Hello,

We are a small airframe workshop that builds drones to order, one customer at a time. Our customers carry samples and spare parts between small airfields, over distances that battery aircraft can't manage. Please design us a twin-boom, fixed-wing cargo drone that runs on hydrogen fuel cells and takes off and lands on wheels. We expect to build twenty a year.

It has to carry 5 kg, in cartons up to 200 x 100 x 90 mm, loaded from one side without tools. Take-off mass is 25 kg, the limit of our flight permit, so it may weigh 20 kg ready to fly without cargo. We need 300 km in still air at 20 m/s. The filling points deliver hydrogen at 350 bar.

Assembled, it must fit a shelter that takes 4.25 m of span, 2.5 m of length and 1.05 m of height. It travels in a van, so taken apart no piece may be longer than 1.9 m.

Fully loaded it must stand manoeuvres of 3.8 g, and a touchdown at 1.8 m/s on both main wheels. If a fuel cell or its gas supply fails in the air, the controls must stay powered. The customer must be able to exchange a faulty power plant at the airfield with hand tools. The aircraft stands outside all day, in full sun and the odd shower, but flies in dry weather only.

Two limits on our side: we have no room or people for laminating, and no furnace for heat treatment.

Regards

## Design

**What the numbers ask for**

300 km at 20 m/s is 4.2 hours. I estimate cruise at 600 W, so I need 2.5 kWh. Seven litres of hydrogen at 350 bar hold about 168 g. At 33.3 Wh/g and half of that turned into electricity, this gives 2.8 kWh, and two small batteries add 0.13 kWh. At 20 m/s, 1.26 m² of wing carries 25 kg at a lift coefficient of 0.8. That fits in 3.82 m of span.

The load cases are 3.8 g in flight, which puts 5 x 9.81 x 3.8 = 186 N on the cargo floor, and the landing. The nose wheel also meets drag as it spins up. Its spring pushes with 317 N on its stop, and at a friction of 0.8 that is 254 N aft at the axle.

**Where the hydrogen goes**

One power plant in the fuselage is the tidy answer, but it fails on room. Two 132 mm bottles side by side need 264 mm, and the fuselage is 210 mm wide. End to end they take 750 mm, and the hold is 506 mm long. One plant would also be a single point of failure. So I hang a complete plant under each wing: bottle, regulator, 500 W stack, battery, controller and motor in one cowl 158 mm high. Two M6 bolts and a blind-mating plug hold and connect it, which settles the exchange at the airfield.

Pusher nacelles don't fit. Between fuselage and boom there are 315 mm, and the propeller is 480 mm. A propeller behind the nacelle would have the boom through its disc. Tractors ahead of the wing clear the fuselage by about 90 mm and the ground by 171 mm. Nacelle and boom then share one pair of 6 mm plywood ribs, 50 mm apart.

The stack has 45 cells of 40 cm². At 0.46 A/cm² and 0.6 V that is 18 A at 27 V. At take-off the motor takes 1,200 W, so the battery adds 700 W, and its 65 Wh last over five minutes. The motor gives 0.043 N m per ampere, and the controller stops at 40 A, so the peak is 1.7 N m against a continuous 1.0. I expect 55 N of thrust a side, and about 21 N of drag in cruise for the two together. The motor bolts to an aluminium angle under a 7075 spine, so its thrust and most of its heat go into metal, not plastic. Its own two ball bearings take the thrust.

The supply valve sits behind the regulator. Alone it would leave a leak at the regulator to the bottle's excess-flow valve. So the bottle valve has a normally closed 350 bar solenoid of its own, on the supply valve's lead, and the two shut together. On a 0.5 mm seat the gas holds it shut with 35 x 0.196 = 6.9 N. I allow 4 W, 80 g and a coil of 20 x 30 mm for it, which the valve's maker must confirm. The coil stands 6 mm clear of the strip in the cowl's tail. With the supply and purge valves it draws 6 W, or 0.5 A at 12 V, so the valve supply gives 1 A. In 4.2 hours both solenoids take 34 Wh, about 1 % of what is on board.

**A wing without laminate**

The wing must break for the van. A break on the centre line leaves halves of 1.91 m and puts the joint at the highest moment. I break it 715 mm out on each side. The centre section is then 1.65 m long over its joiners, and each panel slides on to a 7075 joiner and is held by one M4 screw.

The spar is bought carbon tube, 25 mm square with a 1.5 mm wall. I size it for 27.9 kg, which is where my mass estimate ends up. At 3.8 g half the lift is 520 N at 0.81 m, less 87 N m for the nacelle's weight: 334 N m. Over a section modulus of 1,042 mm³ that is 320 MPa, or 480 MPa at one and a half times the load, against about 600. A round tube of the same size has 614 mm³ and would see 816 MPa.

Skins are ASA sheet, which stands the sun. Pieces that curve one way are laser-cut and bent hot. Pieces that curve two ways are vacuum-formed, which asks for draft and a seam. ASA is soft, so thin plywood stiffeners stand behind the wing's upper skins and the middle of the lower one. At the centre section's 29 mm pitch, 0.75 mm sheet buckles at 3.75 x (0.75 / 27.5)² = 0.28 % strain. I estimate 0.23 % at 3.8 g. This counts the relief from the wing's own weight and the load that skins and stiffeners share, which the spar's sum leaves out to be safe. At double the pitch it would buckle at 0.07 %. Bulkheads and most wing ribs are laser-cut plywood, located by tenons. Fairings, end ribs and nacelle frames are printed, since their shapes can't be had from sheet.

The tail is an inverted V between the booms. A flat tailplane with two fins needs three surfaces, and the V does it with two panels that also brace the booms. Its ridge stands at 920 mm.

**Moving surfaces**

Each surface has its own servo, with equal 30 mm arms on servo and horn. The aileron is the worst: 0.067 m² x 0.084 m x 750 Pa at 35 m/s, with a coefficient of 0.2, is 0.8 N m. The wing servos give 2 N m. The ruddervators need under 0.3 of their 1.5 N m. Turning the nose wheel at rest takes about 70 N x 0.8 x 17 mm = 0.95 N m, against 2.

**Wheels, and the plywood behind them**

The main gear is one bow of 7.94 mm 7075 plate, cut, bent and bolted across the belly. Sprung legs would need slides and seals for the same job. A touchdown at 1.8 m/s brings 45 J, and I estimate that bow and tyres take about 100 J before the bow yields.

The nose piston is a solid 12 mm bar. With the strut out, 254 N at 154.5 mm gives 39 N m at the leg's foot, or 234 MPa. At the guide pin's hole I estimate 260 MPa. Stainless 303 yields at 240 MPa, so I use 17-4PH, bought already aged to H1150 because there is no furnace. It yields at 725 MPa. The steering block sits on a 6 mm plywood frame with two keel webs behind it.

**Leads, assembly, service**

No lead crosses a moving joint. Each nacelle sends an auxiliary line through its pylon plug to a board in the fuselage, which takes either one and feeds the autopilot and two servo rails. The leads part at plugs in the wing breaks and at both ends of the booms.

The fuselage is closed round its bulkheads first. Then come the centre wing on four M6 bolts, booms, tail, nacelles, outer panels, and the propellers last. Both nacelles must hang before a panel goes on. With a nacelle and a panel on one side only, the aircraft tips over a main wheel. So a padded stand, 457 mm high, comes with each aircraft. It holds that wing under the panel's root rib whenever the other nacelle is off.

**Against the email**

- Cartons of the given size, loaded without tools: met. The side opening is 238 mm long and about 108 mm high between its screw lugs, there are 136 mm under the wing's stringers, and the door's screws turn by hand.
- 5 kg of cargo with 20 kg empty and 25 kg at take-off: missed. I estimate 22.9 and 27.9 kg. ASA and plywood are heavier than laminate. At the permit's 25 kg it carries 2.1 kg. The empty aircraft must lose 2.9 kg. Laminated shells alone won't do it: 4.1 m² of ASA sheet, 0.85 mm thick on average, weighs 3.7 kg, and half of that is 1.9 kg. So I ask the workshop: buy in shells, ribs and frames of laminate, if a mass sum shows that they save enough, or fly the smaller cargo?
- 300 km at 20 m/s: to be tested. On paper there is 2.9 kWh for 2.5 kWh.
- Filling at 350 bar: met by the bottles and valves, which are rated for it. Sun adds about 12 bar per 10 °C to a full bottle, and their makers must confirm that they allow this.
- Small airfields: not shown. Thrust is 110 N for 274 N of weight, but the take-off and landing runs must be worked out, and the workshop must name its shortest strip.
- Span 3.82 m, length 2.24 m, height 0.92 m: met.
- Longest piece 1.65 m: met, with panels off and the booms and tail unclamped.
- 3.8 g: to be load-tested. The skins have the least margin.
- 1.8 m/s on both main wheels: to be drop-tested. The root ribs come close to plywood's handbook strength at 2.1 m/s. On one wheel I allow only 1.1 m/s, and in a three-point landing the nose strut reaches its stop at about 1.2 m/s.
- Controls powered after a plant fails: met. Either nacelle's 12 A line brings 324 W at 27 V, and all servos stalled take 226 W. The distribution board itself is not doubled. One 500 W stack also can't hold a 600 W cruise, so the flight ends at the nearest field.
- Exchange with hand tools: met, with the stand under the other wing.
- Sun and showers: to be tested for the airframe, whose door and hatch have no seals yet and need them, and missed for the nacelles. The nacelles' vents and service opening are open, so they need covers when parked. These must shed rain but let air through, or leaked hydrogen gathers in the cowl. Their cut and their vents still have to be worked out and tried.
- No laminating: met, as all carbon is bought finished.
- No furnace: missed for the gear bow. Its bends are 48 mm inside, 6 times the plate's thickness, and handbooks give 8 to 9 times for 7075-T6 bent cold. It needs wider bends, or a supplier who forms and hardens it.
- Twenty a year: the hours per aircraft still have to be added up.

Two more weak spots remain. The nose gear's plywood mount is weaker than the leg, so the first airframe gets a proof load. The thread between bottle and bottle valve lies ahead of the solenoid, and so do the fill nipple, the pressure sensor and the thermal relief. A leak at any of them can't be shut off. This stays open until the cowl's vents are shown to carry such a leak away, in flight and parked.

The model that follows has neither the parking covers, the door seals nor any lighter shells yet, and the stand isn't drawn. It can't be released until the covers, the seals, the cowl's venting and the bow's bends are worked out and the cargo is settled.

design.py (build123d, millimetres) builds the pieces and their assembly, and ends with product, the parts list, where each made piece names the folder of its shop programs. Its other words: bodies: what moves as one, the first standing still; joins: how the copies of a body hold; joints: a tree, each at 0 in the pose drawn; flexible: thin and springy; stops: copies that meet at the end of a range; loops: pins that close a linkage; rolls: how it runs on the floor; springs: their two ends; cables: drawn only; order: each copy with the way it comes from, and how far; show: about six seconds of the product at work; along: threaded on before the wire is fixed; carries: the load of its use; yearly: how many are made in a year; spec: the ratings, loads, sizes and flows of such a product; drives: what moves each axis; tools: tool points with their payload; balances: it walks, flies, swims or balances. Part 1 of 5:

FILE: design.py
"""Hydrogen fuel cell cargo drone, 25 kg: high wing, twin booms, inverted-V tail, two self-contained nacelles.

x runs aft, y to the right wing, z up from the runway. Shells and frames are drawn at their stations about that datum.
Wing and tail pieces are drawn with X along the chord, Y up and Z along the span; k = 1 is the hand that runs along +Z.
"""
import functools
import math

from build123d import *


# Stock and bonding
PLY, FRAME_PLY, DECK_PLY = 3, 4, 6
BOOM_RIB_PLY, NOSE_PLY, GEAR_PLY = 6, 6, 9
PLATE = 3.04  # aluminium sheet
BOND = 0.1  # glue line
SKIN, HULL, COWL = 0.75, 1.2, 0.95
DRAFT = 2
SEAM = 0.08  # a formed half stops so far short of its mate, for the bond
SKIRT = 4  # the room in a shell runs on past its rim
INSERT_DEPTH = 4
SEAM_STRIP, COWL_STRIP = 20, 14  # strips of the fuselage's sheet, bonded behind the seam between two halves

# Fuselage: station, half width, keel, crown, half width at the chine
FUSELAGE = [(8, 4, 348, 357, 3), (16, 15, 340, 368, 12), (40, 31, 327, 387, 26), (85, 54, 306, 413, 46), (150, 76, 280, 440, 67),
            (240, 93, 258, 466, 83), (340, 102, 251, 479, 92), (450, 105, 251, 481, 94), (950, 105, 251, 481, 94),
            (1072, 101, 254, 468, 90), (1130, 89, 264, 455, 78), (1180, 66, 284, 433, 56), (1210, 37, 312, 406, 30), (1224, 7, 348, 368, 5)]
CHINE_RADIUS, WAIST, BACK_FULLNESS = 6, 0.45, 2.7
SEAM_X = 1072
NOSE_FRAME_X, BAY_FRAME_X, WING_FRAME_X, REAR_FRAME_X, GEAR_FRAME_X = 299, 480, 672, 990, 1064
FLOOR_Z, FLOOR_WIDTH, TRAY_Z, TRAY_WIDTH, TRAY_END = 280, 150, 330, 132, 1140
GEAR_PLATE_Z, GEAR_PLATE_WIDTH, WING_PLATE_WIDTH, TENON = 264, 150, 136, 60
DOOR_X, DOOR_Z, DOOR_LENGTH, DOOR_HEIGHT, DOOR_RADIUS, DOOR_GAP = 822, 352, 250, 140, 18, 0.6  # on the right side
DOOR_SCREW_INSET, DOOR_LEDGE = 8, 6
# Openings in the right side: station and height of the middle, length, height, screws from the middle, back of the frame
DOOR, HATCH = (DOOR_X, DOOR_Z, DOOR_LENGTH, DOOR_HEIGHT, 95, 90), (392, 338, 130, 100, 38, 88)
STRINGER, FLOOR_STRINGER_Y, WING_STRINGER_Y, LOOM_X = 20, 45, 55, 889
WING_STRINGER, WING_STRINGER_TENON, LINTEL_Z, REAR_FRAME_RIM = 34, 16, 426, 26
CAP_RING_END, CAP_SCREW_X, CAP_SCREWS = 1084, 1078, (55, 125, 248, 292)  # degrees round the section
GPS_X = 632
SEAM_STRIPS = {"Nose crown strip": (40, 294, 1), "Nose keel strip": (40, 266, -1), "Crown strip": (304, 668, 1), "Front keel strip": (304, 668, -1),
               "Rear keel strip": (678, 1058, -1)}  # from, to, above or below
BOARD_AT, BOARD_SIZE, BOARD_HOLES, BOARD_STAND = (1027, 0), (64, 116), (56, 108), 12
BOARD_PLUGS = {"wing": (-26.5, 38), "nacelle": (-24.5, 15), "steering": (-13, -53), "signals": (27, -11), "power": (27, 12)}
CONVERTER_AT, CONVERTER = (2, 38), (33, 22.9, 12.7)  # a sixteenth brick on each side of the board
CONVERTER_PINS = [(CONVERTER_AT[0] - 13.97, k * CONVERTER_AT[1] + j * 7.62) for k in (-1, 1) for j in (-1, 1)]  # its thick output pins
BOARD_THICK, BOARD_CORNER = 1.6, 3
AUTOPILOT_AT, RADIO_AT = (1100, -14), (1102, 46)

# Wing: span station, leading edge, trailing edge, half thickness at the hinge line
WING_X, WING_Z, INCIDENCE, DIHEDRAL = 682, 478, 1.5, 6.5
CHORD, JOINT = 386, 715
PANEL = [(0, 0, CHORD, 14.4), (620, 63, 374, 12.6), (1125, 158, 350, 8.7)]
TIP = [PANEL[-1], (1150, 164, 348, 8.5), (1172, 175, 347, 8.2), (1190, 195, 346, 7.9), (1203, 232, 345, 7.5)]
HINGE_U, HINGE_W, SKIN_EDGE, COVE_GAP = 278, 4, 271.5, 0.8
SPAR_U, SPAR_W, SPAR, SPAR_BORE, PANEL_SPAR_END = 133, 6, 25, 22, 704
TIP_SPAR_U, TIP_SPAR, REAR_SPAR_U = 205, 12, 258
CENTRE_FLANGE, PANEL_FLANGE, SPIGOT, DOWEL_U, DOWEL = 8, 5, 8, 228, 8
CENTRE_END = JOINT - CENTRE_FLANGE
JOINER_ARM, LOCK_S = 110, 56
ROOT_RIB_Y, CENTRE_RIB_Y = 60, 235
HARNESS_U, PANEL_HARNESS_U, TAIL_LEAD_WAY, WING_PLUG = 48, 96, (155, 9), (20, 8, 10)
RIB_TENON = 8
STIFFENER, STIFFENER_DEPTH, STIFFENER_LAP, NOSE_FILLET = 1.5, 11.5, 4, 4.5
UPPER_STIFFENERS, LOWER_STIFFENERS = range(28, 232, 29), (100, 160, 208)  # along the centre section's chord
PANEL_STIFFENERS = {76: 2, 114: 3, 152: 4, 190: 5, 228: 5}  # along a panel's chord, and the rib that each ends in
DECK = 456.5  # top of the wing plate and of the nacelle rails
SPACER, SPACER_D, SPACER_SHANK, SPACER_BORE, BEAM_HEIGHT, BEAM_WIDTH, KEY_HOLE = 9, 14, 9, 6.4, 12, 20, 13
WING_BOLT_X, WING_BOLT_Y = (760, 905), 42
BLISTER_U, BLISTER_Y = 232, 688

# Control surfaces: from, to, horn station, hinge lugs
INNER_FLAP, FLAP, AILERON = (475, 711, 615, (500, 680)), (3, 401, 161, (45, 350)), (405, 1203, 548, (450, 770, 1070))
INNER_FLAP_SET = 8
SURFACE_WALL, SURFACE_RIB, HINGE_ROD, LUG, LUG_NOTCH, HORN, NOTCH, HORN_ROOT = 0.8, 2, 3, 3, 5, 3, 3.4, 13
ARM, ARM_PLANE, LINK, TAIL_LINK, ROD_INSET, CLEVIS, CLEVIS_WIDTH, CLEVIS_PIN = 30, 5.5, 79, 49, 12, 20, 7, 2
SERVO = (40, 20, 36, 10, 10)  # length, thickness, height, shaft from the end, tabs below the top
TAIL_SERVO = (35.5, 15, 30, 9, 8)
SERVO_SCREWS = [(x, y) for x in (-34.7, 14.7) for y in (-5, 5)]
TRAY_X, TRAY_SPAN, TRAY_FACE, TRAY_SEAT, TRAY_LEDGE = (-40, 20), (-48, 21), -11.8, -10.2, 2
TRAY_SCREWS = [(x, z) for x in (-34, 14) for z in (-43, 16)]
SERVO_RIB = TRAY_SPAN[1] + TRAY_LEDGE - ARM_PLANE + BOND + PLY / 2  # from a horn to the rib that carries its servo
PANEL_RIBS = (FLAP[2] + SERVO_RIB, 370, AILERON[2] + SERVO_RIB, 700, 905, 1108)

# Booms and pylons
BOOM_Y, BOOM_Z, BOOM, BOOM_BORE, BOOM_START, BOOM_END = 435, 484, 30, 27.6, 846, 2244
BOOM_BAY, SADDLE_X, SADDLE, SADDLE_FLOOR, CAP_SCREW_Y = 50, (856, 975), 12, 19, 20
SADDLE_TENON = (-14, -6)
HANGER_X = (620, 786)
PYLON_NOSE, PYLON_WIDTH, PYLON_END, PYLON_TOP = 598, 90, 722, (484.5, 501)
PYLON_PLUG_AT, PYLON_PLUG, PYLON_SOCKET, SOCKET_PLATE_Z = (666, 17, 458), (26, 8, 30), (26, 8, 22), 461
RAIL_X = (596, 864)
FAIRING_X, FAIRING_WIDTH, FAIRING_TOP, CAP_SEAT, CAP_TOP, FAIRING_SEAT = (815, 1075), 66, 509, 12, 20.5, 22

# Tail
TAIL_X, TAIL_APEX_Z, TAIL_CHORD, TAIL_HINGE_U, TAIL_HINGE_R, TAIL_EDGE = 2092, 906, 154, 110, 6.5, 106.5
TAIL_CREST = 14  # the ridge's knife edge is broken at its highest
TAIL_ANGLE = math.degrees(math.atan2(TAIL_APEX_Z - BOOM_Z, BOOM_Y))
TAIL_LENGTH = math.hypot(TAIL_APEX_Z - BOOM_Z, BOOM_Y)
TAIL_FOOT, TAIL_SKIN, TAIL_GAP = 18.5, (34, 584), 1
TAIL_MIDDLE = sum(TAIL_SKIN) / 2
TAIL_SPARS, TAIL_SPAR, TAIL_SPAR_SPAN = (24, 92), 8, (19, 598)
TAIL_LEAD_U, GROMMET_U, GROMMET, GROMMET_BORE, TAIL_RIBS = 40, 11, 11, 8.5, (-190, -90, 90, 190)
LEAD_PLUG, LEAD_PLUG_LENGTH, LEAD_SOCKET_LENGTH, BOOM_PLUG_REACH, BOOM_PLUG_SCREW = 8, 12, 14, 36, 7
TAIL_COVER_X, TAIL_COVER_SPAN, TAIL_COVER_SCREWS = (-33, 16), (-48, 20), ((-8, -42), (-8, 15.5))
COLLAR, COLLAR_D, COLLAR_BOSS, COLLAR_SCREW = 10, 35, 30, -21.5

# Nacelles: station, radius, height of the centre
NACELLE = [(394, 31, 411), (430, 45, 404), (480, 62, 391), (540, 74, 379), (610, 79, 374), (860, 79, 374), (950, 74, 375),
           (1030, 61, 376), (1090, 45, 376), (1130, 29, 376), (1146, 18, 376), (1153, 10, 376)]
THRUST_Z = NACELLE[0][2]
INLET = [(440, 378.5), (480, 383), (519, 392), (519, 358), (480, 368), (440, 374)]
INLET_FLOOR = ((440, 38), (519, 54))
VENT, VENT_AT, CHIN_VENTS = 8, (409, 409), ((409, -74), (483, -68))  # the chin's: station, degrees above the side
GILL_X, GILL_Z, GILL = (421, 432, 443), 404, (7, 34)  # beside the motor on the right side
LOUVRE_X, LOUVRE = (690, 708, 726, 744), (11, 64)  # on the right side
LOOP_X, LOOP_Y, LOOP_Z, LOOP_SOCKET = 669, 66, {"Master plug": 391, "Arming plug": 359}, (10, 21, 21)  # XT90, on the right side
SERVICE_AT, SERVICE = (1056, 372), (36, 70)  # the opening over the bottle's valve and fill nipple, on the right side
COWL_INSERT, TAIL_FORMER_X, TAIL_FORMER_SCREWS, COWL_STRIP_X = COWL + 0.3, 1120, (-25, 45), (890, 1114)
SPINE_X, SPINE_WIDTH, SPINE_Z, SPINE_SCREW_Y, SPINE_BOSS = (450, 887), 24, (442.5, 447), 7, 16
MOTOR_FRAME_X, INLET_FRAME_X, FAN_FRAME_X, FRAME, CRADLE_X, CRADLE = 457, 554, 639, 10, (768, 876), 22
FIREWALL_X, FIREWALL, FIREWALL_WIDTH, FIREWALL_SCREW_X, HANGER_SLOT = 447, (50.8, 31.75, 4.76), 38, (466, 474), ((604, 856), 448)  # 2 x 1 1/4 x 3/16 inch angle
COWL_SCREWS = {MOTOR_FRAME_X: (-74, 45), INLET_FRAME_X: (-55, 55), FAN_FRAME_X: (-62,), CRADLE_X[0]: (-62,), CRADLE_X[1]: (-45, 62)}  # degrees above the side
BOTTLE_X, BOTTLE_Z, BOTTLE, BOTTLE_LENGTH, BOTTLE_DOME, BOTTLE_NECK, LINER = 668, 370.5, 132, 350, 70, 25, 1
LINER_FREE = 1.5  # the sponge band before a cradle squeezes it
PINCH_ANGLE, PINCH_RADIUS, HOSE_WAY, SENSOR_WAY, VALVE_WAY = 28, 69.8, (69.6, 135), (69.8, 149), (70.5, 160)
BOTTLE_VALVE_X, BOTTLE_VALVE, OUTLET_Z, OUTLET_RADIUS, RELIEF_RADIUS = BOTTLE_X + BOTTLE_LENGTH + BOTTLE_NECK, 26, 12, 19, 24
REGULATOR_X, VENT_TUBE_Z = BOTTLE_VALVE_X + BOTTLE_VALVE, 353.5
STACK_X, STACK_Z, STACK, STACK_MOUNT, MOUNT, FAN, FAN_DEPTH = 567, 375, (65, 100, 104), (43, 45), 8, 92, 28
VALVE_Z, SEAL, SEAL_SEAT = (370, 389), 5, 4.5  # the foam seal is squeezed by 30 %
BATTERY_X, BATTERY, SHELF_Z, SHELF_WIDTH, SHELF_TENON, STRAP = 503, (62, 80, 52), (366, 370), 64, 24, 20
POWER_BOARD_X, POWER_BOARD, POWER_BOARD_HOLES, POWER_BOARD_Z = 510, (74, 60), (66, 52), 360
POWER_PLUGS = {"stack": (21, 17), "loops": (26, 5.5), "motor": (26, -5.5), "battery": (26, -16.5), "harness": (-7, 0), "throttle": (-32.5, 14.5), "data": (-18.5, 25),
               "supply valve": (-23.5, -24.5), "purge valve": (-14, -24.5)}
STACK_PLUG_PEGS = [(POWER_PLUGS["stack"][0] + k * 6.2, POWER_PLUGS["stack"][1] + 3.2) for k in (-1, 1)]  # Mega-Fit header
CONTROLLER_X, CONTROLLER, CONTROLLER_SCREW = 513, (66, 34, 16), 24
FAN_FRAME_WAYS, FAN_FRAME_WAY, SNIFFER_ANGLE = (-35, 34, 140, 165, 190, 215, 270), (60, 16), 112  # degrees; radius and bore
MOTOR_BOLTS, MOTOR_SEAT, MOTOR_SHAFT = 30, 56, 8
SPINNER, SPINNER_LENGTH, SPINNER_WALL, BACK_PLATE_WEB, BACK_PLATE_RIM, SPINNER_SCREW_Z = 62, 69, 1.5, 3, 9, 5.2
PROPELLER, PROPELLER_PITCH, PROPELLER_HUB = 480, 305, 20

# Landing gear
WHEEL, TYRE_WIDTH, HUB, HUB_WIDTH, HUB_FLANGE, AXLE, WHEEL_COLLAR = 105, 34, 30, 26, 36, 8, 8
BEARING, BEARING_WIDTH, INNER_RING = 16, 5, 10.6  # 688
AXLE_Z = WHEEL / 2
MAIN_X, TRACK = 1002, 596
BOW_X, BOW_Z, BOW, BOW_RADIUS, BOW_FLAT, BOW_TOP_WIDTH, BOW_FOOT_WIDTH, BOW_FOOT = 1040, 250, 7.94, 48, 76, 46, 24, 16
BOW_BOLTS = [(x, k * y) for x, y in ((-20, 55), (12, 40)) for k in (-1, 1)]  # staggered: one hole in a section
BOW_NUT_HOLE, BOW_NUT_BARREL = 6.5, 8.8  # tee nut M5 x 10, whose barrel reaches down to the spacer
BOW_LOBE = [(-BOW_TOP_WIDTH / 2, BOW_FLAT), (-30, BOW_FLAT - 12)]  # the front edge stands out round the bolts
NOSE_X, LEG, LEG_FOOT, PISTON, PISTON_TOP, NOSE_TRAVEL = 280, 16, 207, 12, 247, 25
SPRING_FITTED, SPRING_FREE, SPRING_OUTER, SPRING_WIRE, GUIDE_PIN_Z, CROSS_PIN = 91, 98, 11.4, 2.1, 220, 3
STOP_ROD, STOP_ROD_SEAT, STOP_ROD_LEAD, GUIDE_RUN = 6.35, 10, 1.5, NOSE_TRAVEL + 1.5
STOP_ROD_DRILL, STOP_ROD_HOLE, STOP_ROD_LENGTH = 6.1, STOP_ROD - 0.08, STOP_ROD_SEAT + SPRING_FITTED - NOSE_TRAVEL
PIN_HOLE, BUSH_BORE = CROSS_PIN - 0.02, LEG + 0.16  # a bush's bore closes by 0.09 as it is pressed in
CROWN_Z, CROWN, FORK_WIDTH, FORK_SCREWS, TOW_EYE = 140, (18, 42, 18), 13, (4.5, 13.5), 24
BLOCK_Z, BLOCK_HEIGHT, BUSH, BUSH_FLANGE, BLOCK_SCREWS = 283, 56, 20, 3, [(y, z) for y in (-21.5, 21.5) for z in (7, 49)]
TILLER_Z = BLOCK_Z + BLOCK_HEIGHT + BUSH_FLANGE + 0.3
STEERING_SHELF_Z = TILLER_Z + PLATE / 2 - ARM_PLANE - SERVO[4]
STEERING_SHELF_X, STEERING_TENON, KEEL_WEB_Y, KEEL_WEB_TENON = 314, 40, 30, (297, 317)
NOSE_TENON, NOSE_MORTISE = (287, 333), 4.3  # a keel web's front tenon spans both rows of the steering block's screws


# ---------------------------------------------------------------- features

def block(x, y, z, mode=Mode.ADD):
    """A box between the given limits."""
    add(Solid.make_box(abs(x[1] - x[0]), abs(y[1] - y[0]), abs(z[1] - z[0]), Plane((min(x), min(y), min(z)))), mode=mode)


def boss(at, way, d, length, mode=Mode.ADD):
    add(Solid.make_cylinder(d / 2, length, Plane(at, z_dir=way)), mode=mode)


def bore(at, way, d, depth):
    boss(at, way, d, depth, Mode.SUBTRACT)


def turned(*profile, mode=Mode.ADD):
    """A body of revolution about Z, from points (diameter, z)."""
    revolve(Face(Wire.make_polygon([(d / 2, 0, z) for d, z in profile])), Axis.Z, mode=mode)


def seam(up=1):
    """Trims a shell that lies on XZ back to its bond line."""
    block(about(4000), (-up * 10, up * SEAM), about(4000), Mode.SUBTRACT)


def about(size, middle=0):
    return middle - size / 2, middle + size / 2


def handed(part, k, plane=Plane.XY):
    return part if k > 0 else mirror(part, plane)


def curve(points):
    return Edge.make_spline([Vector(p) for p in points], parameters=list(range(len(points))))


def between(table, at):
    """The row of a table at a value of its first column."""
    i = max(0, min(sum(row[0] <= at for row in table) - 1, len(table) - 2))
    a, b = table[i], table[i + 1]
    return [p + (q - p) * (at - a[0]) / (b[0] - a[0]) for p, q in zip(a, b)]


def polar(radius, degrees):
    return radius * math.cos(math.radians(degrees)), radius * math.sin(math.radians(degrees))


def facing(at, way):
    """The place of a screw whose head bears at a point and faces that way."""
    return Location(Plane(at, z_dir=way))


# ---------------------------------------------------------------- lofted bodies

def faired(rows, share):
    """The row at a share of the way along a curve that passes through the rows and never overshoots them."""
    steps = [math.hypot(b[0] - a[0], max(abs(v - u) for u, v in zip(a[1:], b[1:]))) for a, b in zip(rows, rows[1:])]
    rates = [[(v - u) / h for u, v in zip(a, b)] for a, b, h in zip(rows, rows[1:], steps)]
    slopes = [rates[0], *([2 * p * q / (p + q) if p * q > 0 else 0 for p, q in zip(a, b)] for a, b in zip(rates, rates[1:])), rates[-1]]
    s, i = share * sum(steps), 0
    while i < len(steps) - 1 and s > steps[i]:
        s, i = s - steps[i], i + 1
    t, h = s / steps[i], steps[i]
    return [(1 + 2 * t) * (1 - t) ** 2 * a + t * (1 - t) ** 2 * h * p + t * t * (3 - 2 * t) * b + t * t * (t - 1) * h * q
            for a, b, p, q in zip(rows[i], rows[i + 1], slopes[i], slopes[i + 1])]


def share_at(rows, x):
    low, high = 0, 1
    for _ in range(30):
        middle = (low + high) / 2
        low, high = (middle, high) if faired(rows, middle)[0] < x else (low, middle)
    return low


def sloped(rows, share):
    a, b = faired(rows, share - 0.0005), faired(rows, share + 0.0005)
    return faired(rows, share), [(q - p) / (b[0] - a[0]) for p, q in zip(a, b)]


def shares(start, end, count):
    """Section places that lie closer toward both ends."""
    return [start + (end - start) * (i / (count - 1) - 0.115 * math.sin(2 * math.pi * i / (count - 1))) for i in range(count)]


def hull_row(share, wall, closed=False):
    """A row of the fuselage, a wall inside its skin; toward the closed ends the row moves inward too."""
    row, slope = sloped(FUSELAGE, share)
    shift = closed * wall * slope[1] / math.hypot(1, slope[1])
    return [row[0] + shift, *(v + shift * m - out * wall * math.hypot(1, m) for v, m, out in zip(row[1:], slope[1:], (1, -1, 1, 1)))]


def hull_side(row, wall):
    """Points (y, z) of the right half of a section: keel, round the chine, and up to the crown."""
    _, half, keel, crown, chine = row
    lean, waist = math.tan(math.radians(DRAFT)), keel + WAIST * (crown - keel)
    radius = min(CHINE_RADIUS - wall, 0.3 * chine)
    corner = keel + chine * lean
    side = lambda z: (half - (half - chine) * ((waist - z) / (waist - corner)) ** 2, z)
    start, end = (chine - radius, keel + (chine - radius) * lean), side(corner + radius)
    bend = [start, ((start[0] + end[0]) * 0.3 + chine * 0.4, (start[1] + end[1]) * 0.3 + corner * 0.4), end]
    back = [side(end[1] + (waist - end[1]) * i / 5) for i in range(5)]
    for i in range(11):
        c, s = polar(1, 9 * i)
        reach = (abs(c) ** BACK_FULLNESS + s ** BACK_FULLNESS) ** (-1 / BACK_FULLNESS)
        back.append((half * c * reach, waist + (crown - waist - half * c * reach * lean) * s * reach))
    return (0, keel), bend, back


def hull_edges(row, wall, place):
    keel, bend, back = hull_side(row, wall)
    return [Edge.make_line(place(*keel), place(*bend[0])), Edge.make_three_point_arc(*(place(*p) for p in bend)), curve([place(*p) for p in back])]


def hull_section(row, wall, whole):
    x, _, keel, crown, _ = row
    edges = hull_edges(row, wall, lambda y, z: (x, y, z))
    if whole:
        return Wire(edges + hull_edges(row, wall, lambda y, z: (x, -y, z)))
    skirt = -SKIRT if wall else -SKIRT / 2
    under = (x, skirt, keel + skirt * math.tan(math.radians(DRAFT)))
    return Wire([Edge.make_line(under, edges[0] @ 1), *edges[1:], *Wire.make_polygon([(x, 0, crown), (x, skirt, crown), under], close=False).edges()])


@functools.cache
def hull_half(wall=0):
    """The right half of the fuselage, from the nose to the seam; its room runs on past the seam."""
    return Solid.make_loft([hull_section(hull_row(s, wall, True), wall, False) for s in shares(0, share_at(FUSELAGE, SEAM_X + SKIRT * bool(wall)), 34)])


@functools.cache
def hull_tail(wall=0):
    return Solid.make_loft([hull_section(hull_row(s, wall, True), wall, True) for s in shares(share_at(FUSELAGE, SEAM_X + 0.5 - SKIRT * bool(wall)), 1, 14)])


def hull_outline(x, wall):
    """The whole section at a station, laid in XY."""
    row = hull_row(share_at(FUSELAGE, x), wall)
    return Face(Wire(hull_edges(row, wall, lambda y, z: (y, z, 0)) + hull_edges(row, wall, lambda y, z: (-y, z, 0))))


def hull_spot(x, degrees, centre=DOOR_Z):
    """Where a ray from the centre line meets the fuselage skin, and the normal there."""
    def hit(station, angle):
        ray = Edge.make_line((0, centre), Vector(0, centre) + Vector(polar(300, angle)))
        return Vector(station, *list(hull_outline(station, 0).outer_wire().closest_points(ray)[0])[:2])
    at = hit(x, degrees)
    return at, (hit(x, degrees + 0.5) - hit(x, degrees - 0.5)).cross(hit(x + 1, degrees) - hit(x - 1, degrees)).normalized()


def cowl_row(x, wall):
    """Station, radius and centre of a nacelle, a wall inside its skin."""
    (_, radius, centre), (_, rate, rise) = sloped(NACELLE, share_at(NACELLE, x))
    top, bottom = centre + radius - wall * math.hypot(1, rise + rate), centre - radius + wall * math.hypot(1, rise - rate)
    return x, (top - bottom) / 2, (top + bottom) / 2


def cowl_arc(row, place):
    """Each half is one arc, a little short of a half circle, for draft."""
    _, radius, centre = row
    return Edge.make_three_point_arc(place(0, centre - radius), place(radius * math.tan(math.radians(45 - DRAFT / 2)), centre), place(0, centre + radius))


@functools.cache
def cowl_half(wall=0):
    sections = []
    for share in shares(0, 1, 32):
        x, radius, centre = row = cowl_row(faired(NACELLE, share)[0], wall)
        skirt = [(x, -SKIRT, centre + radius), (x, -SKIRT, centre - radius)] if wall else []
        back = Wire.make_polygon([(x, 0, centre + radius), *skirt, (x, 0, centre - radius)], close=False)
        sections.append(Wire([cowl_arc(row, lambda y, z: (x, y, z)), *back.edges()]))
    return Solid.make_loft(sections)


def cowl_outline(x, wall):
    row = cowl_row(x, wall)
    return Face(Wire([cowl_arc(row, lambda y, z: (y, z, 0)), cowl_arc(row, lambda y, z: (-y, z, 0))]))


def cowl_spot(x, degrees, side=1):
    """A point of a nacelle's skin, so many degrees above its side, and the normal there."""
    def hit(station, angle):
        _, radius, centre = cowl_row(station, 0)
        y, z = polar(radius / math.cos(math.radians(DRAFT)), angle)
        return Vector(station, side * (y - radius * math.tan(math.radians(DRAFT))), centre + z)
    return hit(x, degrees), (hit(x, degrees + 0.5) - hit(x, degrees - 0.5)).cross(hit(x + 1, degrees) - hit(x - 1, degrees)).normalized() * side


# ---------------------------------------------------------------- aerofoils

def fullness(t):
    """The NACA four-digit thickness, 1 at its largest; t is the root of the share of the chord."""
    return 2.969 * t - 1.26 * t ** 2 - 3.516 * t ** 4 + 2.843 * t ** 6 - 1.036 * t ** 8


def flank(station, up, out, end, hinge=(HINGE_U, HINGE_W), count=16):
    """Points from the nose to u = end along the upper (up = 1) or lower side, so far outside the skin's inner face."""
    _, lead, trail, radius = station
    lead += SKIN
    height = (radius - SKIN + up * hinge[1]) / fullness(math.sqrt((hinge[0] - lead) / (trail - lead)))
    if out < 0:
        lead, height, out = lead - 2 * out, height + out, 0
    points = []
    for i in range(count + 1):
        t = math.sqrt((end - lead) / (trail - lead)) * i / count
        along = Vector(2 * t * (trail - lead), height * (fullness(t + 1e-5) - fullness(t)) / 1e-5).normalized()
        points.append((lead + (trail - lead) * t * t - out * along.Y * (i < count), up * (height * fullness(t) + out * along.X)))
    return points


def centre_flank(up, out, end=CHORD, count=16):
    return flank(PANEL[0], up, out, end, count=count)


def panel_flank(s, up, out, count=16):
    rows = [[row[0], *(v for p in flank(row, up, out, SKIN_EDGE, count=count) for v in p)] for row in PANEL]
    values = between(rows, s)[1:]
    return list(zip(values[::2], values[1::2]))


def tail_flank(up, out, end=TAIL_EDGE, count=16):
    return flank((0, 0, TAIL_CHORD, TAIL_HINGE_R), up, out, end, (TAIL_HINGE_U, 0), count)


def skin_height(s, u, up, out):
    return between(panel_flank(s, up, out, 60), u)[1]


def aerofoil(upper, lower, z=0):
    upper, lower = ([(u, w, z) for u, w in side] for side in (upper, lower))
    return Face(Wire([curve(upper), Edge.make_line(upper[-1], lower[-1]), curve(lower)]))


def skin_section(outer, inner, z):
    outer, inner = ([(u, w, z) for u, w in side] for side in (outer, inner))
    return Face(Wire([curve(outer), Edge.make_line(outer[-1], inner[-1]), curve(inner), Edge.make_line(inner[0], outer[0])]))


LEVEL = Location(Plane.XZ)
ACROSS = Location(Plane.YZ)
CHORD_LINE = Pos(WING_X, WING_Z) * Rot(0, 0, -INCIDENCE)
WING = LEVEL * CHORD_LINE


def panel_frame(k):
    """An outer panel in the centre section's coordinates."""
    return Pos(0, 0, k * JOINT) * Rot(-k * DIHEDRAL, 0, 0)


def servo_place(s):
    """A wing servo lies with its tray flush in the lower skin, one link's length ahead of the hinge."""
    middle = HINGE_U - LINK + sum(TRAY_X) / 2
    (front, centre, back), reach = (skin_height(s, middle + du, -1, SKIN) for du in (-30, 0, 30)), -sum(TRAY_X) / 2
    slope = (back - front) / 60
    w = (front + back) / 4 + centre / 2 + slope * reach - TRAY_FACE
    return Pos(HINGE_U - math.sqrt(LINK ** 2 - (HINGE_W - w) ** 2), w) * Rot(0, 0, math.degrees(math.atan(slope)))


def on_skin(u, up, out=0):
    """A place on the centre section's skin; Y points out of the wing."""
    front, w, back = (skin_height(0, u + du, up, out) for du in (-1, 0, 1))
    return Pos(u, w) * Rot(0, 0, math.degrees(math.atan((back - front) / 2)) + 90 - 90 * up)


# ---------------------------------------------------------------- wing

def plan(u, span, radius=0):
    """An opening in a wing or tail skin, in the plane of the chord."""
    face = Face(Wire.make_polygon([(a, 0, b) for a, b in ((u[0], span[0]), (u[1], span[0]), (u[1], span[1]), (u[0], span[1]))]))
    return face.fillet_2d(radius, face.vertices()) if radius else face


def plan_hole(u, span, d):
    return Face(Wire.make_circle(d / 2, Plane((u, 0, span), z_dir=(0, 1, 0))))


def tray_opening(s, horn, k=1):
    u = servo_place(s).position.X
    return plan((u + TRAY_X[0] - 0.1, u + TRAY_X[1] + 0.9), sorted(k * (horn - ARM_PLANE + z + gap) for z, gap in zip(TRAY_SPAN, (-0.5, 0.5))), 3.5)


def chord_u(x, z):
    return (CHORD_LINE.inverse() * Pos(x, z)).position.X


def centre_openings(up):
    """What is trimmed out of the centre section's upper or lower skin."""
    bay, level, bolt = BOOM_BAY + 2 * BOOM_RIB_PLY + 1, WING_Z + up * 20, KEY_HOLE if up > 0 else SPACER_D + 1
    holes = [] if up > 0 else [plan_hole(HARNESS_U, 0, 30)]
    for k in (1, -1):
        span = lambda a, b: sorted((k * a, k * b))
        holes.append(plan((-12, 22 if up > 0 else 20), about(bay, k * BOOM_Y), 3.5))
        holes += [plan_hole(chord_u(x, level), k * WING_BOLT_Y, bolt) for x in WING_BOLT_X]
        holes.append(plan_hole(chord_u(HANGER_X[1], level), k * BOOM_Y, bolt))
        if up > 0:
            holes.append(plan((SADDLE_X[0] - WING_X - 24, CHORD + 12), about(bay, k * BOOM_Y), 3.5))
            holes.append(plan((SKIN_EDGE, CHORD + 12), span(BOOM_Y, JOINT + 5), 3.5))
        else:
            holes.append(plan((SKIN_EDGE, CHORD + 12), span(INNER_FLAP[0] - 3, JOINT + 5), 3.5))
            holes.append(tray_opening(0, INNER_FLAP[2], k))
    return holes


def make_centre_skin(up):
    with BuildPart() as skin:
        extrude(skin_section(centre_flank(up, SKIN), centre_flank(up, 0), 0), CENTRE_END - BOND, both=True)
        extrude(centre_openings(up), 60, both=True, mode=Mode.SUBTRACT)
    return skin.part


def panel_openings(k=1):
    return [tray_opening(FLAP[2], FLAP[2], k), tray_opening(AILERON[2], AILERON[2], k), plan_hole(SPAR_U, k * LOCK_S, 9)]


PANEL_SKIN = (PANEL_FLANGE, PANEL[1][0], PANEL[2][0] - BOND)


def make_panel_skin(up, k):
    with BuildPart() as skin:
        loft([skin_section(panel_flank(s, up, SKIN), panel_flank(s, up, 0), s) for s in PANEL_SKIN], ruled=True)
        seam(up)
        if up < 0:
            extrude(panel_openings(), 60, both=True, mode=Mode.SUBTRACT)
    return handed(skin.part, k)


def rib_blank(s, tenon=True):
    """The room between the skins at a station, back to the rear spar."""
    with BuildSketch() as blank:
        add(aerofoil(panel_flank(s, 1, -BOND), panel_flank(s, -1, -BOND)))
        with Locations((REAR_SPAR_U, 0)):
            Rectangle(40, 80, align=(Align.MIN, Align.CENTER), mode=Mode.SUBTRACT)
        if tenon:
            with Locations((REAR_SPAR_U, HINGE_W)):
                Rectangle(PLY, RIB_TENON, align=(Align.MIN, Align.CENTER))
            with Locations((between(PANEL, s)[1] + SKIN + NOSE_FILLET + BOND, 0)):
                Rectangle(20, 80, align=(Align.MAX, Align.CENTER), mode=Mode.SUBTRACT)
    return blank.sketch


def rib_holes(s, places, spar=True):
    """The spar's square, and round holes that lighten a rib and pass the leads."""
    with BuildSketch() as holes:
        if spar:
            with Locations((SPAR_U, SPAR_W)):
                Rectangle(SPAR + 2 * BOND, SPAR + 2 * BOND)
        for u in places:
            top, bottom = skin_height(s, u, 1, 0), skin_height(s, u, -1, 0)
            with Locations((u, (top + bottom) / 2)):
                Circle(min((top - bottom) // 2 - 6, 15))
    return holes.sketch


def stiffener_notches(upper=UPPER_STIFFENERS, lower=LOWER_STIFFENERS):
    with BuildSketch() as notches:
        with Locations(*[on_skin(u, up) for up, places in ((1, upper), (-1, lower)) for u in places]):
            Rectangle(STIFFENER + 2 * BOND, 2 * (STIFFENER_LAP + 2 * BOND))
    return notches.sketch


def stiffener_top(s, u):
    return min(skin_height(s, edge, 1, 0) for edge in about(STIFFENER, u)) - BOND


def make_centre_rib(servo=False):
    with BuildPart() as rib:
        with BuildSketch():
            add(rib_blank(0))
            add(rib_holes(0, (HARNESS_U, 90) if servo else (HARNESS_U, 90, 183, 218)), mode=Mode.SUBTRACT)
            add(stiffener_notches(lower=() if servo else LOWER_STIFFENERS), mode=Mode.SUBTRACT)
        extrude(amount=PLY / 2, both=True)
    return rib.part


def make_panel_rib(number):
    """The third and fourth are aluminium: they hand the tip spar's load to the main spar."""
    s = PANEL_RIBS[number]
    lightening = [(PANEL_HARNESS_U, 58), (PANEL_HARNESS_U, 172, 208, 238), (PANEL_HARNESS_U, 172, 238), (170, 236), (165, 236), (232,)][number]
    with BuildPart() as rib:
        with BuildSketch():
            add(rib_blank(s + PLY / 2))
            add(rib_holes(s, lightening, s < PANEL_SPAR_END), mode=Mode.SUBTRACT)
            if number >= 2:
                with Locations((TIP_SPAR_U, HINGE_W + 2)):
                    Circle(TIP_SPAR / 2 + BOND, mode=Mode.SUBTRACT)
            with Locations(*[(u, stiffener_top(s, u)) for u, last in PANEL_STIFFENERS.items() if number <= last]):
                Rectangle(STIFFENER + 2 * BOND, 2 * (STIFFENER_LAP + BOND), mode=Mode.SUBTRACT)
        extrude(amount=(PLATE if number in (2, 3) else PLY) / 2, both=True)
    return rib.part


BEAM_Z = DECK + SPACER + BEAM_HEIGHT / 2
LONG_STIFFENERS = [u for u in UPPER_STIFFENERS if u < SPAR_U]  # these cross the boom ribs, whose edges have no notch from the spar aft


def make_root_rib():
    with BuildPart() as rib:
        with BuildSketch():
            add(CHORD_LINE * rib_blank(0))
            add(CHORD_LINE * rib_holes(0, (HARNESS_U,)), mode=Mode.SUBTRACT)
            add(CHORD_LINE * stiffener_notches(), mode=Mode.SUBTRACT)
            with Locations(*[(x, BEAM_Z) for x in WING_BOLT_X]):
                Rectangle(BEAM_WIDTH + 2 * BOND, BEAM_HEIGHT + 2 * BOND, mode=Mode.SUBTRACT)
        extrude(amount=FRAME_PLY / 2, both=True)
    return rib.part


def make_boom_rib():
    """Reaches forward into the pylon for the nacelle's front hanger, and stands proud aft for the boom's saddles."""
    nose = PYLON_NOSE + 6
    with BuildPart() as rib:
        with BuildSketch():
            add(CHORD_LINE * aerofoil(centre_flank(1, -BOND, CHORD - 22), centre_flank(-1, -BOND, CHORD - 22)))
            Polygon((nose, DECK + 3), (WING_X + 4, DECK + 3), (WING_X + 16, WING_Z - 10), (WING_X + 20, WING_Z + 15), (nose + 8, WING_Z + 5), (nose, WING_Z), align=None)
            Polygon((SADDLE_X[1] - 70, WING_Z), (SADDLE_X[1] + 50, WING_Z - 6), (SADDLE_X[1] + 15, BOOM_Z + 4), (SADDLE_X[1] - 70, BOOM_Z + 12), align=None)
            add(CHORD_LINE * rib_holes(0, (HARNESS_U,)), mode=Mode.SUBTRACT)
            add(CHORD_LINE * stiffener_notches(LONG_STIFFENERS, ()), mode=Mode.SUBTRACT)
            with Locations(CHORD_LINE * Pos(TAIL_LEAD_WAY)):
                Circle(LEAD_PLUG / 2 + BOND, mode=Mode.SUBTRACT)
            with Locations(*[(x, BEAM_Z) for x in HANGER_X]):
                Rectangle(BEAM_WIDTH + 2 * BOND, BEAM_HEIGHT + 2 * BOND, mode=Mode.SUBTRACT)
            with Locations(*[(x, BOOM_Z + sum(SADDLE_TENON) / 2) for x in SADDLE_X]):
                Rectangle(SADDLE + 2 * BOND, SADDLE_TENON[1] - SADDLE_TENON[0] + 2 * BOND, mode=Mode.SUBTRACT)
        extrude(amount=BOOM_RIB_PLY / 2, both=True)
    return rib.part


WING_BEAM, HANGER_BEAM = 2 * ROOT_RIB_Y + FRAME_PLY, BOOM_BAY + 2 * BOOM_RIB_PLY


def make_beam(length, bolts):
    """A hard point, tenoned through two ribs."""
    with BuildPart() as beam:
        Box(BEAM_WIDTH, length, BEAM_HEIGHT)
        with Locations(*[(0, y) for y in bolts]):
            Hole(SPACER_SHANK / 2)
    return beam.part


def make_wing_beam():
    return make_beam(WING_BEAM, (-WING_BOLT_Y, WING_BOLT_Y))


def make_hanger_beam():
    return make_beam(HANGER_BEAM, (0,))


def make_sleeve(outer, inner, length, edge=0.3):
    with BuildPart() as sleeve:
        turned((inner, 0), (outer, 0), (outer, length - edge), (outer - 2 * edge, length), (inner, length))
    return sleeve.part


def make_hard_point_spacer():
    """Its shank is bonded through the beam, so that the bolt clamps metal alone."""
    shank, top = SPACER_SHANK - 2 * BOND, SPACER + BEAM_HEIGHT
    with BuildPart() as spacer:
        turned((SPACER_BORE, 0), (SPACER_D, 0), (SPACER_D, SPACER), (shank, SPACER), (shank, top - 0.3), (shank - 0.6, top), (SPACER_BORE, top))
    return spacer.part


def make_blanking_plug():
    with BuildPart() as plug:
        turned((0, 1), (KEY_HOLE, 1), (KEY_HOLE + 3, 0.4), (KEY_HOLE + 3, 0), (KEY_HOLE + 0.5, 0), (KEY_HOLE + 0.5, -2.5), (KEY_HOLE - 1, -4), (KEY_HOLE - 3, -4), (KEY_HOLE - 3, 0), (0, 0))
    return plug.part


INBOARD = about(2 * (BOOM_Y - HANGER_BEAM / 2 - BOND))
OUTBOARD = (BOOM_Y + HANGER_BEAM / 2 + BOND, CENTRE_END - SPIGOT - BOND)
IN_BAY = about(BOOM_BAY - 2 * BOND, BOOM_Y)
PANEL_INSIDE = (PANEL_FLANGE + SPIGOT + BOND, PANEL[1][0], PANEL[2][0] - SPIGOT - BOND)


def make_stiffener(edge, ribs):
    """Stands on edge behind a skin and keeps it from buckling; half-lapped into the ribs. X along the span; edge: points of the bonded edge."""
    with BuildPart() as stiffener:
        with BuildSketch():
            Polygon(*[(s, w - STIFFENER_DEPTH) for s, w in edge], *reversed(edge), align=None)
            for s, thick in ribs:
                with Locations((s, between(edge, s)[1] - STIFFENER_LAP)):
                    Rectangle(thick + 2 * BOND, STIFFENER_DEPTH, align=(Align.CENTER, Align.MAX), mode=Mode.SUBTRACT)
        extrude(amount=STIFFENER / 2, both=True)
    return stiffener.part


def make_centre_stiffener(span):
    ribs = [(ROOT_RIB_Y, FRAME_PLY), (CENTRE_RIB_Y, PLY), *((y, BOOM_RIB_PLY) for y in about(BOOM_BAY + BOOM_RIB_PLY, BOOM_Y)), (INNER_FLAP[2] + SERVO_RIB, PLY)]
    return make_stiffener([(s, 0) for s in span], [(k * y, thick) for k in (1, -1) for y, thick in ribs if span[0] < k * y < span[1]])


def make_panel_stiffener(number):
    u, last = list(PANEL_STIFFENERS.items())[number]
    ribs, end = PANEL_RIBS[:last + 1], PANEL_RIBS[last] + PLY / 2
    stations = sorted(s for s in (*PANEL_INSIDE, *ribs[:-1], *((a + b) / 2 for a, b in zip(ribs, ribs[1:])), end) if s <= end)
    return make_stiffener([(s, stiffener_top(s, u)) for s in stations], [(s, PLY) for s in ribs])


def make_nose_fillet(stations, panel=False):
    """The wet seam: a bead of filled epoxy, laid behind the leading edge as the skins are closed."""
    rows = [between(PANEL, s * panel) for s in stations]
    with BuildPart() as bead:
        loft([aerofoil(*[flank(row, up, -BOND / 2, row[1] + SKIN + NOSE_FILLET, count=6) for up in (1, -1)], s) for s, row in zip(stations, rows)], ruled=True)
    return bead.part


def make_panel_nose_fillet(k):
    return handed(make_nose_fillet(PANEL_INSIDE, True), k)


def make_rear_spar(stations, ribs, lugs=(), panel=False):
    """X along the span; ribs and hinge lugs are tenoned through it."""
    edge = lambda s, up: (s, skin_height(s * panel, REAR_SPAR_U + PLY, up, 0) - up * BOND)
    with BuildPart() as spar:
        with BuildSketch():
            Polygon(*[edge(s, -1) for s in stations], *[edge(s, 1) for s in reversed(stations)], align=None)
            for s, thick in [*ribs, *((s, LUG) for s in lugs)]:
                with Locations((s, HINGE_W)):
                    Rectangle(thick + 2 * BOND, RIB_TENON + 2 * BOND, mode=Mode.SUBTRACT)
        extrude(amount=PLY / 2, both=True)
    return spar.part


def make_centre_rear_spar():
    return make_rear_spar(INBOARD, [(k * y, t) for k in (1, -1) for y, t in ((ROOT_RIB_Y, FRAME_PLY), (CENTRE_RIB_Y, PLY))])


def make_flap_rear_spar():
    return make_rear_spar((OUTBOARD[0], CENTRE_END - BOND), [(INNER_FLAP[2] + SERVO_RIB, PLY)], INNER_FLAP[3])


def make_panel_rear_spar():
    return make_rear_spar((PANEL_FLANGE + BOND, PANEL[1][0], PANEL[2][0] - BOND), [(s, PLY) for s in PANEL_RIBS], FLAP[3] + AILERON[3], True)


def make_hinge_lug():
    reach = HINGE_U - REAR_SPAR_U
    with BuildPart() as lug:
        with BuildSketch():
            Circle(RIB_TENON / 2)
            Rectangle(reach, RIB_TENON, align=(Align.MAX, Align.CENTER))
            with Locations((-reach, 0)):
                Rectangle(6, 14, align=(Align.MAX, Align.CENTER))
            Circle(HINGE_ROD / 2 + 0.1, mode=Mode.SUBTRACT)
        extrude(amount=LUG / 2, both=True)
    return lug.part


def make_square_spar(length, lock=None):
    with BuildPart() as spar:
        with BuildSketch():
            Rectangle(SPAR, SPAR)
            Rectangle(SPAR_BORE, SPAR_BORE, mode=Mode.SUBTRACT)
        extrude(amount=length)
        if lock:
            bore((0, -SPAR / 2, lock), (0, 1, 0), 4.5, SPAR / 2)
    return spar.part


CENTRE_SPAR, PANEL_SPAR_START = 2 * (JOINT - 4), 4


def make_tube(outer, inner, length):
    with BuildPart() as tube:
        with BuildSketch():
            Circle(outer / 2)
            if inner:
                Circle(inner / 2, mode=Mode.SUBTRACT)
        extrude(amount=length)
    return tube.part


JOINER = SPAR_BORE - 2 * BOND
JOINER_KINK = SPAR_W * math.tan(math.radians(DIHEDRAL / 2))
JOINER_LOCK = Rot(0, 0, DIHEDRAL) * Pos(LOCK_S - JOINER_KINK, -JOINER / 2)


def make_wing_joiner():
    """Its -X arm is bonded in the centre spar; the panel slides on to the other."""
    outboard, half, kink = Rot(0, 0, DIHEDRAL), JOINER / 2, JOINER / 2 * math.tan(math.radians(DIHEDRAL / 2))
    tip = lambda y: (outboard * Pos(JOINER_ARM, y)).position
    with BuildPart() as joiner:
        with BuildSketch() as side:
            Polygon((-JOINER_ARM, -half), (kink, -half), tuple(tip(-half))[:2], tuple(tip(half))[:2], (-kink, half), (-JOINER_ARM, half), align=None)
            chamfer([v for v in side.vertices() if abs(v.X) > 50], 2)
            with Locations(Pos(-82, 0), Pos(-28, 0), outboard * Pos(25, 0), outboard * Pos(85, 0)):
                SlotOverall(40, 13.5, mode=Mode.SUBTRACT)
        extrude(amount=JOINER)
        for d, depth in ((4, 12), (3.3, JOINER + 1)):
            bore(JOINER_LOCK.position + Vector(0, 0, half), polar(1, 90 + DIHEDRAL), d, depth)
    return joiner.part


def joint_rib_holes():
    with BuildSketch() as holes:
        add(aerofoil(*[flank((0, 9, CHORD, PANEL[0][3] - 2.2), up, 0, REAR_SPAR_U - 4) for up in (1, -1)]))
        with Locations((SPAR_U + SPAR / 2 + 4, SPAR_W)):
            Rectangle(SPAR_U + SPAR / 2 + 18 - PANEL_HARNESS_U, 80, align=(Align.MAX, Align.CENTER), mode=Mode.SUBTRACT)
        with Locations((DOWEL_U, HINGE_W)):
            Rectangle(DOWEL + 7, 80, mode=Mode.SUBTRACT)
        with Locations((0, 0)):
            Rectangle(52, 80, mode=Mode.SUBTRACT)
        with Locations((SPAR_U, SPAR_W)):
            Rectangle(SPAR + 4 * BOND, SPAR + 4 * BOND)
    return holes.sketch

def plug_pocket():
    return Pos(PANEL_HARNESS_U, HINGE_W) * Solid.make_box(WING_PLUG[0] + 2 * BOND, WING_PLUG[1] + 2 * BOND, 60, Plane((-WING_PLUG[0] / 2 - BOND, -WING_PLUG[1] / 2 - BOND, -30)))


def make_wing_plug(male, size=WING_PLUG):
    """The pair mates as a panel slides home, or a nacelle is bolted up; two cut corners key it."""
    length, width, depth = size
    with BuildPart() as plug:
        block(about(length), about(width), (0, depth if male else -depth))
        with BuildSketch() as nose:
            Rectangle(length - 3 - 0.2 * male, width - 2 - 0.2 * male)
            chamfer(nose.vertices().group_by(Axis.X)[0], 2)
        extrude(amount=-6 + 0.2 * male, mode=Mode.ADD if male else Mode.SUBTRACT)
    return plug.part


PITOT, PITOT_Y = 4, CENTRE_END + 3.6  # in the right end rib


def make_centre_end_rib(k):
    """Closes the centre section; its outer face leans by the dihedral."""
    outer = Plane(panel_frame(1))
    with BuildPart() as rib:
        extrude(aerofoil(centre_flank(1, SKIN, SKIN_EDGE), centre_flank(-1, SKIN, SKIN_EDGE), CENTRE_END), 2 * CENTRE_FLANGE, dir=(0, 0, 1))
        split(bisect_by=outer, keep=Keep.BOTTOM)
        bore((HINGE_U, HINGE_W, CENTRE_END), (0, 0, 1), 2 * (PANEL[0][3] + COVE_GAP), 2 * CENTRE_FLANGE)
        extrude(Pos(0, 0, CENTRE_END) * rib_blank(0, False), SPIGOT, dir=(0, 0, -1))
        extrude(Pos(0, 0, CENTRE_END) * joint_rib_holes(), 30, both=True, mode=Mode.SUBTRACT)
        add(outer.location * plug_pocket(), mode=Mode.SUBTRACT)
        bore(outer.from_local_coords((DOWEL_U, HINGE_W, 1)), -outer.z_dir, DOWEL + 2 * BOND, 30)
        if k < 0:
            bore((-1, 0, PITOT_Y), (1, 0, 0), PITOT + 2 * BOND, 30)
    return handed(rib.part, k)


def make_panel_root_rib(k):
    with BuildPart() as rib:
        extrude(aerofoil(panel_flank(0, 1, SKIN), panel_flank(0, -1, SKIN)), PANEL_FLANGE, dir=(0, 0, 1))
        bore((HINGE_U, HINGE_W, 0), (0, 0, 1), 2 * (PANEL[0][3] + COVE_GAP), PANEL_FLANGE)
        extrude(Pos(0, 0, PANEL_FLANGE) * rib_blank(PANEL_FLANGE + SPIGOT, False), SPIGOT, dir=(0, 0, 1))
        extrude(joint_rib_holes(), 30, both=True, mode=Mode.SUBTRACT)
        add(plug_pocket(), mode=Mode.SUBTRACT)
        bore((DOWEL_U, HINGE_W, 0), (0, 0, 1), DOWEL + 0.3, 30)
    return handed(rib.part, k)


def make_wing_tip(k):
    root, hollow = TIP[0][0], lambda row, z: aerofoil(*[flank((0, row[1] + 6, row[2], row[3] - 1.1), up, 0, REAR_SPAR_U - 1.5) for up in (1, -1)], z)
    with BuildPart() as tip:
        loft([aerofoil(flank(row, 1, SKIN, SKIN_EDGE), flank(row, -1, SKIN, SKIN_EDGE), row[0]) for row in TIP])
        bore((HINGE_U, HINGE_W, root), (0, 0, 1), 2 * (TIP[0][3] + COVE_GAP), 100)
        extrude(Pos(0, 0, root) * rib_blank(root, False), SPIGOT, dir=(0, 0, -1))
        loft([hollow(TIP[0], root - SPIGOT), *(hollow(row, row[0]) for row in TIP[:-1])], ruled=True, mode=Mode.SUBTRACT)
    return handed(tip.part, k)


def make_blister():
    """The small fairing under the wing, just inboard of its break."""
    with BuildPart() as blister:
        with BuildSketch():
            Ellipse(30, 15)
            Rectangle(80, 20, align=(Align.CENTER, Align.MAX), mode=Mode.SUBTRACT)
        revolve(axis=Axis.X)
        block(about(80), (-5, 20), about(40), Mode.SUBTRACT)
        with BuildSketch(Plane.XZ):  # a square rim
            Ellipse(27.6, 13.8)
        extrude(amount=20, mode=Mode.INTERSECT)
    return blister.part


def make_pitot_tube():
    with BuildPart() as tube:
        turned((1.5, 0), (PITOT, 0), (PITOT, 92), (2, 96), (1.5, 96))
    return tube.part


# ---------------------------------------------------------------- control surfaces and their linkages

RUDDERVATOR = (TAIL_SKIN[0] + TAIL_GAP - TAIL_MIDDLE, TAIL_SKIN[1] - TAIL_GAP - TAIL_MIDDLE, 0, TAIL_RIBS[1:3])


def surface_row(layout, s):
    """Nose radius and chord of a control surface at a station."""
    if layout == RUDDERVATOR:
        return TAIL_HINGE_R, TAIL_CHORD - TAIL_HINGE_U
    (_, _, t0, r0), (_, _, t1, r1) = (between(PANEL + TIP[1:], end * (layout != INNER_FLAP)) for end in layout[:2])
    return between([(layout[0], r0, t0 - HINGE_U), (layout[1], r1, t1 - HINGE_U)], s)[1:]


def droop(layout):
    """The hinge lies above the wing's chord line, and the trailing edge on it."""
    return Rot(0, 0, -math.degrees(math.atan2(HINGE_W * (layout != RUDDERVATOR), surface_row(layout, sum(layout[:2]) / 2)[1])))


def wedge_side(layout, s, inside):
    """Nose, a point of the round, its end, and the trailing edge, along the outer or inner face of the upper skin."""
    radius, chord = surface_row(layout, s)
    tangent, radius = math.degrees(math.acos((radius - SURFACE_WALL) / chord)), radius - inside * SURFACE_WALL
    return [(-radius, 0), polar(radius, 135), polar(radius, tangent), (chord - 0.5, 0) if inside else (chord, SURFACE_WALL)]


def wedge_edges(points, z):
    nose, middle, end, trail = ((*p, z) for p in points)
    return [Edge.make_three_point_arc(nose, middle, end), Edge.make_line(end, trail)]


def surface_notches(layout):
    """Station, width, and how far aft of the hinge each is cut. Those for the lugs leave room for the skin to grow."""
    return [*((s, LUG_NOTCH, -1) for s in layout[3]), (layout[2], NOTCH, HORN_ROOT + NOTCH / 2)]


def make_surface_skin(layout, up):
    """Turned over, the left surface's upper skin is the right one's lower skin."""
    def section(s):
        outer, inner = wedge_side(layout, s, False), wedge_side(layout, s, True)
        rims = [Wire.make_polygon([(*p, s) for p in run], close=False) for run in ((outer[0], inner[0]), (outer[3], (outer[3][0], 0), inner[3]))]
        return Face(Wire([*wedge_edges(outer, s), *wedge_edges(inner, s), *(edge for rim in rims for edge in rim.edges())]))
    with BuildPart() as skin:
        loft([section(s) for s in layout[:2]], ruled=True)
        seam()
        for s, width, end in surface_notches(layout):
            extrude(plan((-30, end), about(width, s), NOTCH / 2 - 0.1), 30, both=True, mode=Mode.SUBTRACT)
    return handed(skin.part, up, Plane.XZ)


def surface_section(layout, s, inset):
    radius, chord = surface_row(layout, s)
    slope = (radius - SURFACE_WALL) / chord
    c, h = polar(radius - inset, math.degrees(math.acos(slope)))
    end = c + (h - 1) * math.sqrt(1 - slope ** 2) / slope
    return Face(Wire([Edge.make_three_point_arc((c, h), (inset - radius, 0), (c, -h)), *Wire.make_polygon([(c, -h), (end, -1), (end, 1), (c, h)], close=False).edges()]))


def surface_ribs(layout):
    """One closes each end; more stand beside the hinges that are far from these and from the horn."""
    ends = [layout[0] + SURFACE_RIB / 2, layout[1] - SURFACE_RIB / 2]
    return sorted(ends + [s + LUG_NOTCH for s in layout[3] if min(abs(s - other) for other in layout[:3]) > 60])


def make_surface_rib(layout, number=0):
    with BuildPart() as rib:
        with BuildSketch():
            add(surface_section(layout, surface_ribs(layout)[number], SURFACE_WALL + BOND))
            Circle(HINGE_ROD / 2 + BOND / 2, mode=Mode.SUBTRACT)
        extrude(amount=SURFACE_RIB / 2, both=True)
    return rib.part


def make_horn(layout):
    """A rib of its surface, tenoned through both skins, with the hinge rod through it."""
    radius, _ = surface_row(layout, layout[2])
    with BuildPart() as horn:
        with BuildSketch():
            add(droop(layout) * surface_section(layout, layout[2], 0))
            with Locations((HORN_ROOT - 0.7, 0)):
                Rectangle(40, 40, align=(Align.MAX, Align.CENTER), mode=Mode.INTERSECT)
            add(droop(layout) * surface_section(layout, layout[2], SURFACE_WALL + BOND))
            Polygon((3.5, 0), (4, -15), (-3, 1.8 - ARM), (2.6, -2.3 - ARM), (HORN_ROOT - 0.7, -radius - 5), (HORN_ROOT - 0.7, 0), align=None)
            with Locations((0, -ARM)):
                Circle(3.5)
                Circle(CLEVIS_PIN / 2 + 0.025, mode=Mode.SUBTRACT)
            Circle(HINGE_ROD / 2 + BOND / 2, mode=Mode.SUBTRACT)
        extrude(amount=HORN / 2, both=True)
    return horn.part


def make_servo_case(size):
    """The output shaft is the Z axis."""
    length, thick, height, shaft, tabs = size
    tab = 7.5 if size == SERVO else 5
    with BuildPart() as case:
        block((shaft - length, shaft), about(thick), (-height, -2))
        fillet(case.edges().filter_by(Axis.Z), 1.5)
        boss((0, 0, -2), (0, 0, 1), thick - 2, 2)
        block((shaft - length - tab, shaft + tab), about(thick - 1), (-tabs, 2.5 - tabs))
        bore((0, 0, 0), (0, 0, -1), 6.1, 6)
        for x, y in SERVO_SCREWS if size == SERVO else ():
            bore((x, y, -tabs), (0, 0, 1), 3.4, 2.5)
        if size == SERVO:  # sockets for the lead
            for x in (shaft - length, shaft):
                block(about(8, x), about(7), about(4.5, 5.3 - height), Mode.SUBTRACT)
        else:
            block(about(7, TAIL_LEAD_U - TAIL_SERVO_U), about(4.5), about(8, -height), Mode.SUBTRACT)
    return case.part


def make_servo_output():
    with BuildPart() as output:  # 25-tooth spline, drawn at its outside
        turned((0, -5.9), (6, -5.9), (6, 4.5), (3, 4.5), (3, -3), (0, -3))
    return output.part


def make_servo_arm():
    with BuildPart() as arm:
        with BuildSketch(Plane.XY.offset(ARM_PLANE)):
            Polygon((-5, 0), (-3.5, -ARM), (3.5, -ARM), (5, 0), align=None)
            with Locations((0, -ARM)):
                Circle(3.5)
                Circle(CLEVIS_PIN / 2 + 0.025, mode=Mode.SUBTRACT)
        extrude(amount=HORN / 2, both=True)
        boss((0, 0, 1), (0, 0, 1), 13, ARM_PLANE + HORN / 2 - 1)
        bore((0, 0, 1), (0, 0, 1), 6, 3.5)
        bore((0, 0, 1), (0, 0, 1), 3.2, 8)
    return arm.part


def make_clevis():
    with BuildPart() as clevis:
        Cylinder(3.2, CLEVIS_WIDTH)
        block((0, 10), about(6.4), about(CLEVIS_WIDTH))
        boss((10, 0, 0), (1, 0, 0), 6, CLEVIS - 10)
        block((-4, 8.5), about(8), about(HORN + 0.3), Mode.SUBTRACT)
        bore((0, 0, -4), (0, 0, 1), CLEVIS_PIN + 0.05, 8)
        bore((CLEVIS, 0, 0), (-1, 0, 0), 3, 10)
    return clevis.part


def make_clevis_pin():
    """Drawn about the clevis's middle; the groove takes a DIN 6799 1.5 clip."""
    head, groove = -CLEVIS_WIDTH / 2, CLEVIS_WIDTH / 2 + 0.1
    with BuildPart() as pin:
        turned((0, head - 0.6), (3.5, head - 0.6), (3.5, head), (CLEVIS_PIN, head), (CLEVIS_PIN, groove), (1.5, groove), (1.5, groove + 0.45), (CLEVIS_PIN, groove + 0.45),
               (CLEVIS_PIN, groove + 1.1), (CLEVIS_PIN - 0.6, groove + 1.4), (0, groove + 1.4))
    return pin.part


def make_e_clip():
    with BuildPart() as clip:
        add(make_tube(4, 1.5, 0.4))
        block((-3, 0), about(1.25), (0, 1), Mode.SUBTRACT)
    return clip.part


def make_servo_tray(k):
    """The bay's cover, which carries the servo on two posts."""
    length, thick, _, shaft, tabs = SERVO
    with BuildPart() as tray:
        extrude(Pos(0, TRAY_FACE) * plan(TRAY_X, TRAY_SPAN, 3), TRAY_SEAT - TRAY_FACE, dir=(0, 1, 0))
        for x in ((shaft - length - 7.5, shaft - length - 0.3), (shaft + 0.3, shaft + 7.5)):
            block(x, (TRAY_SEAT, thick / 2 - 0.5), (-tabs - 9, -tabs))
        block(about(28), (TRAY_FACE, TRAY_SEAT), about(HORN + 2, ARM_PLANE), Mode.SUBTRACT)
        for x, y in SERVO_SCREWS:
            bore((x, y, -tabs), (0, 0, -1), 2.3, 9)
        for x, z in TRAY_SCREWS:
            bore((x, TRAY_FACE, z), (0, 1, 0), 2.5, 2)
    return handed(tray.part, k)
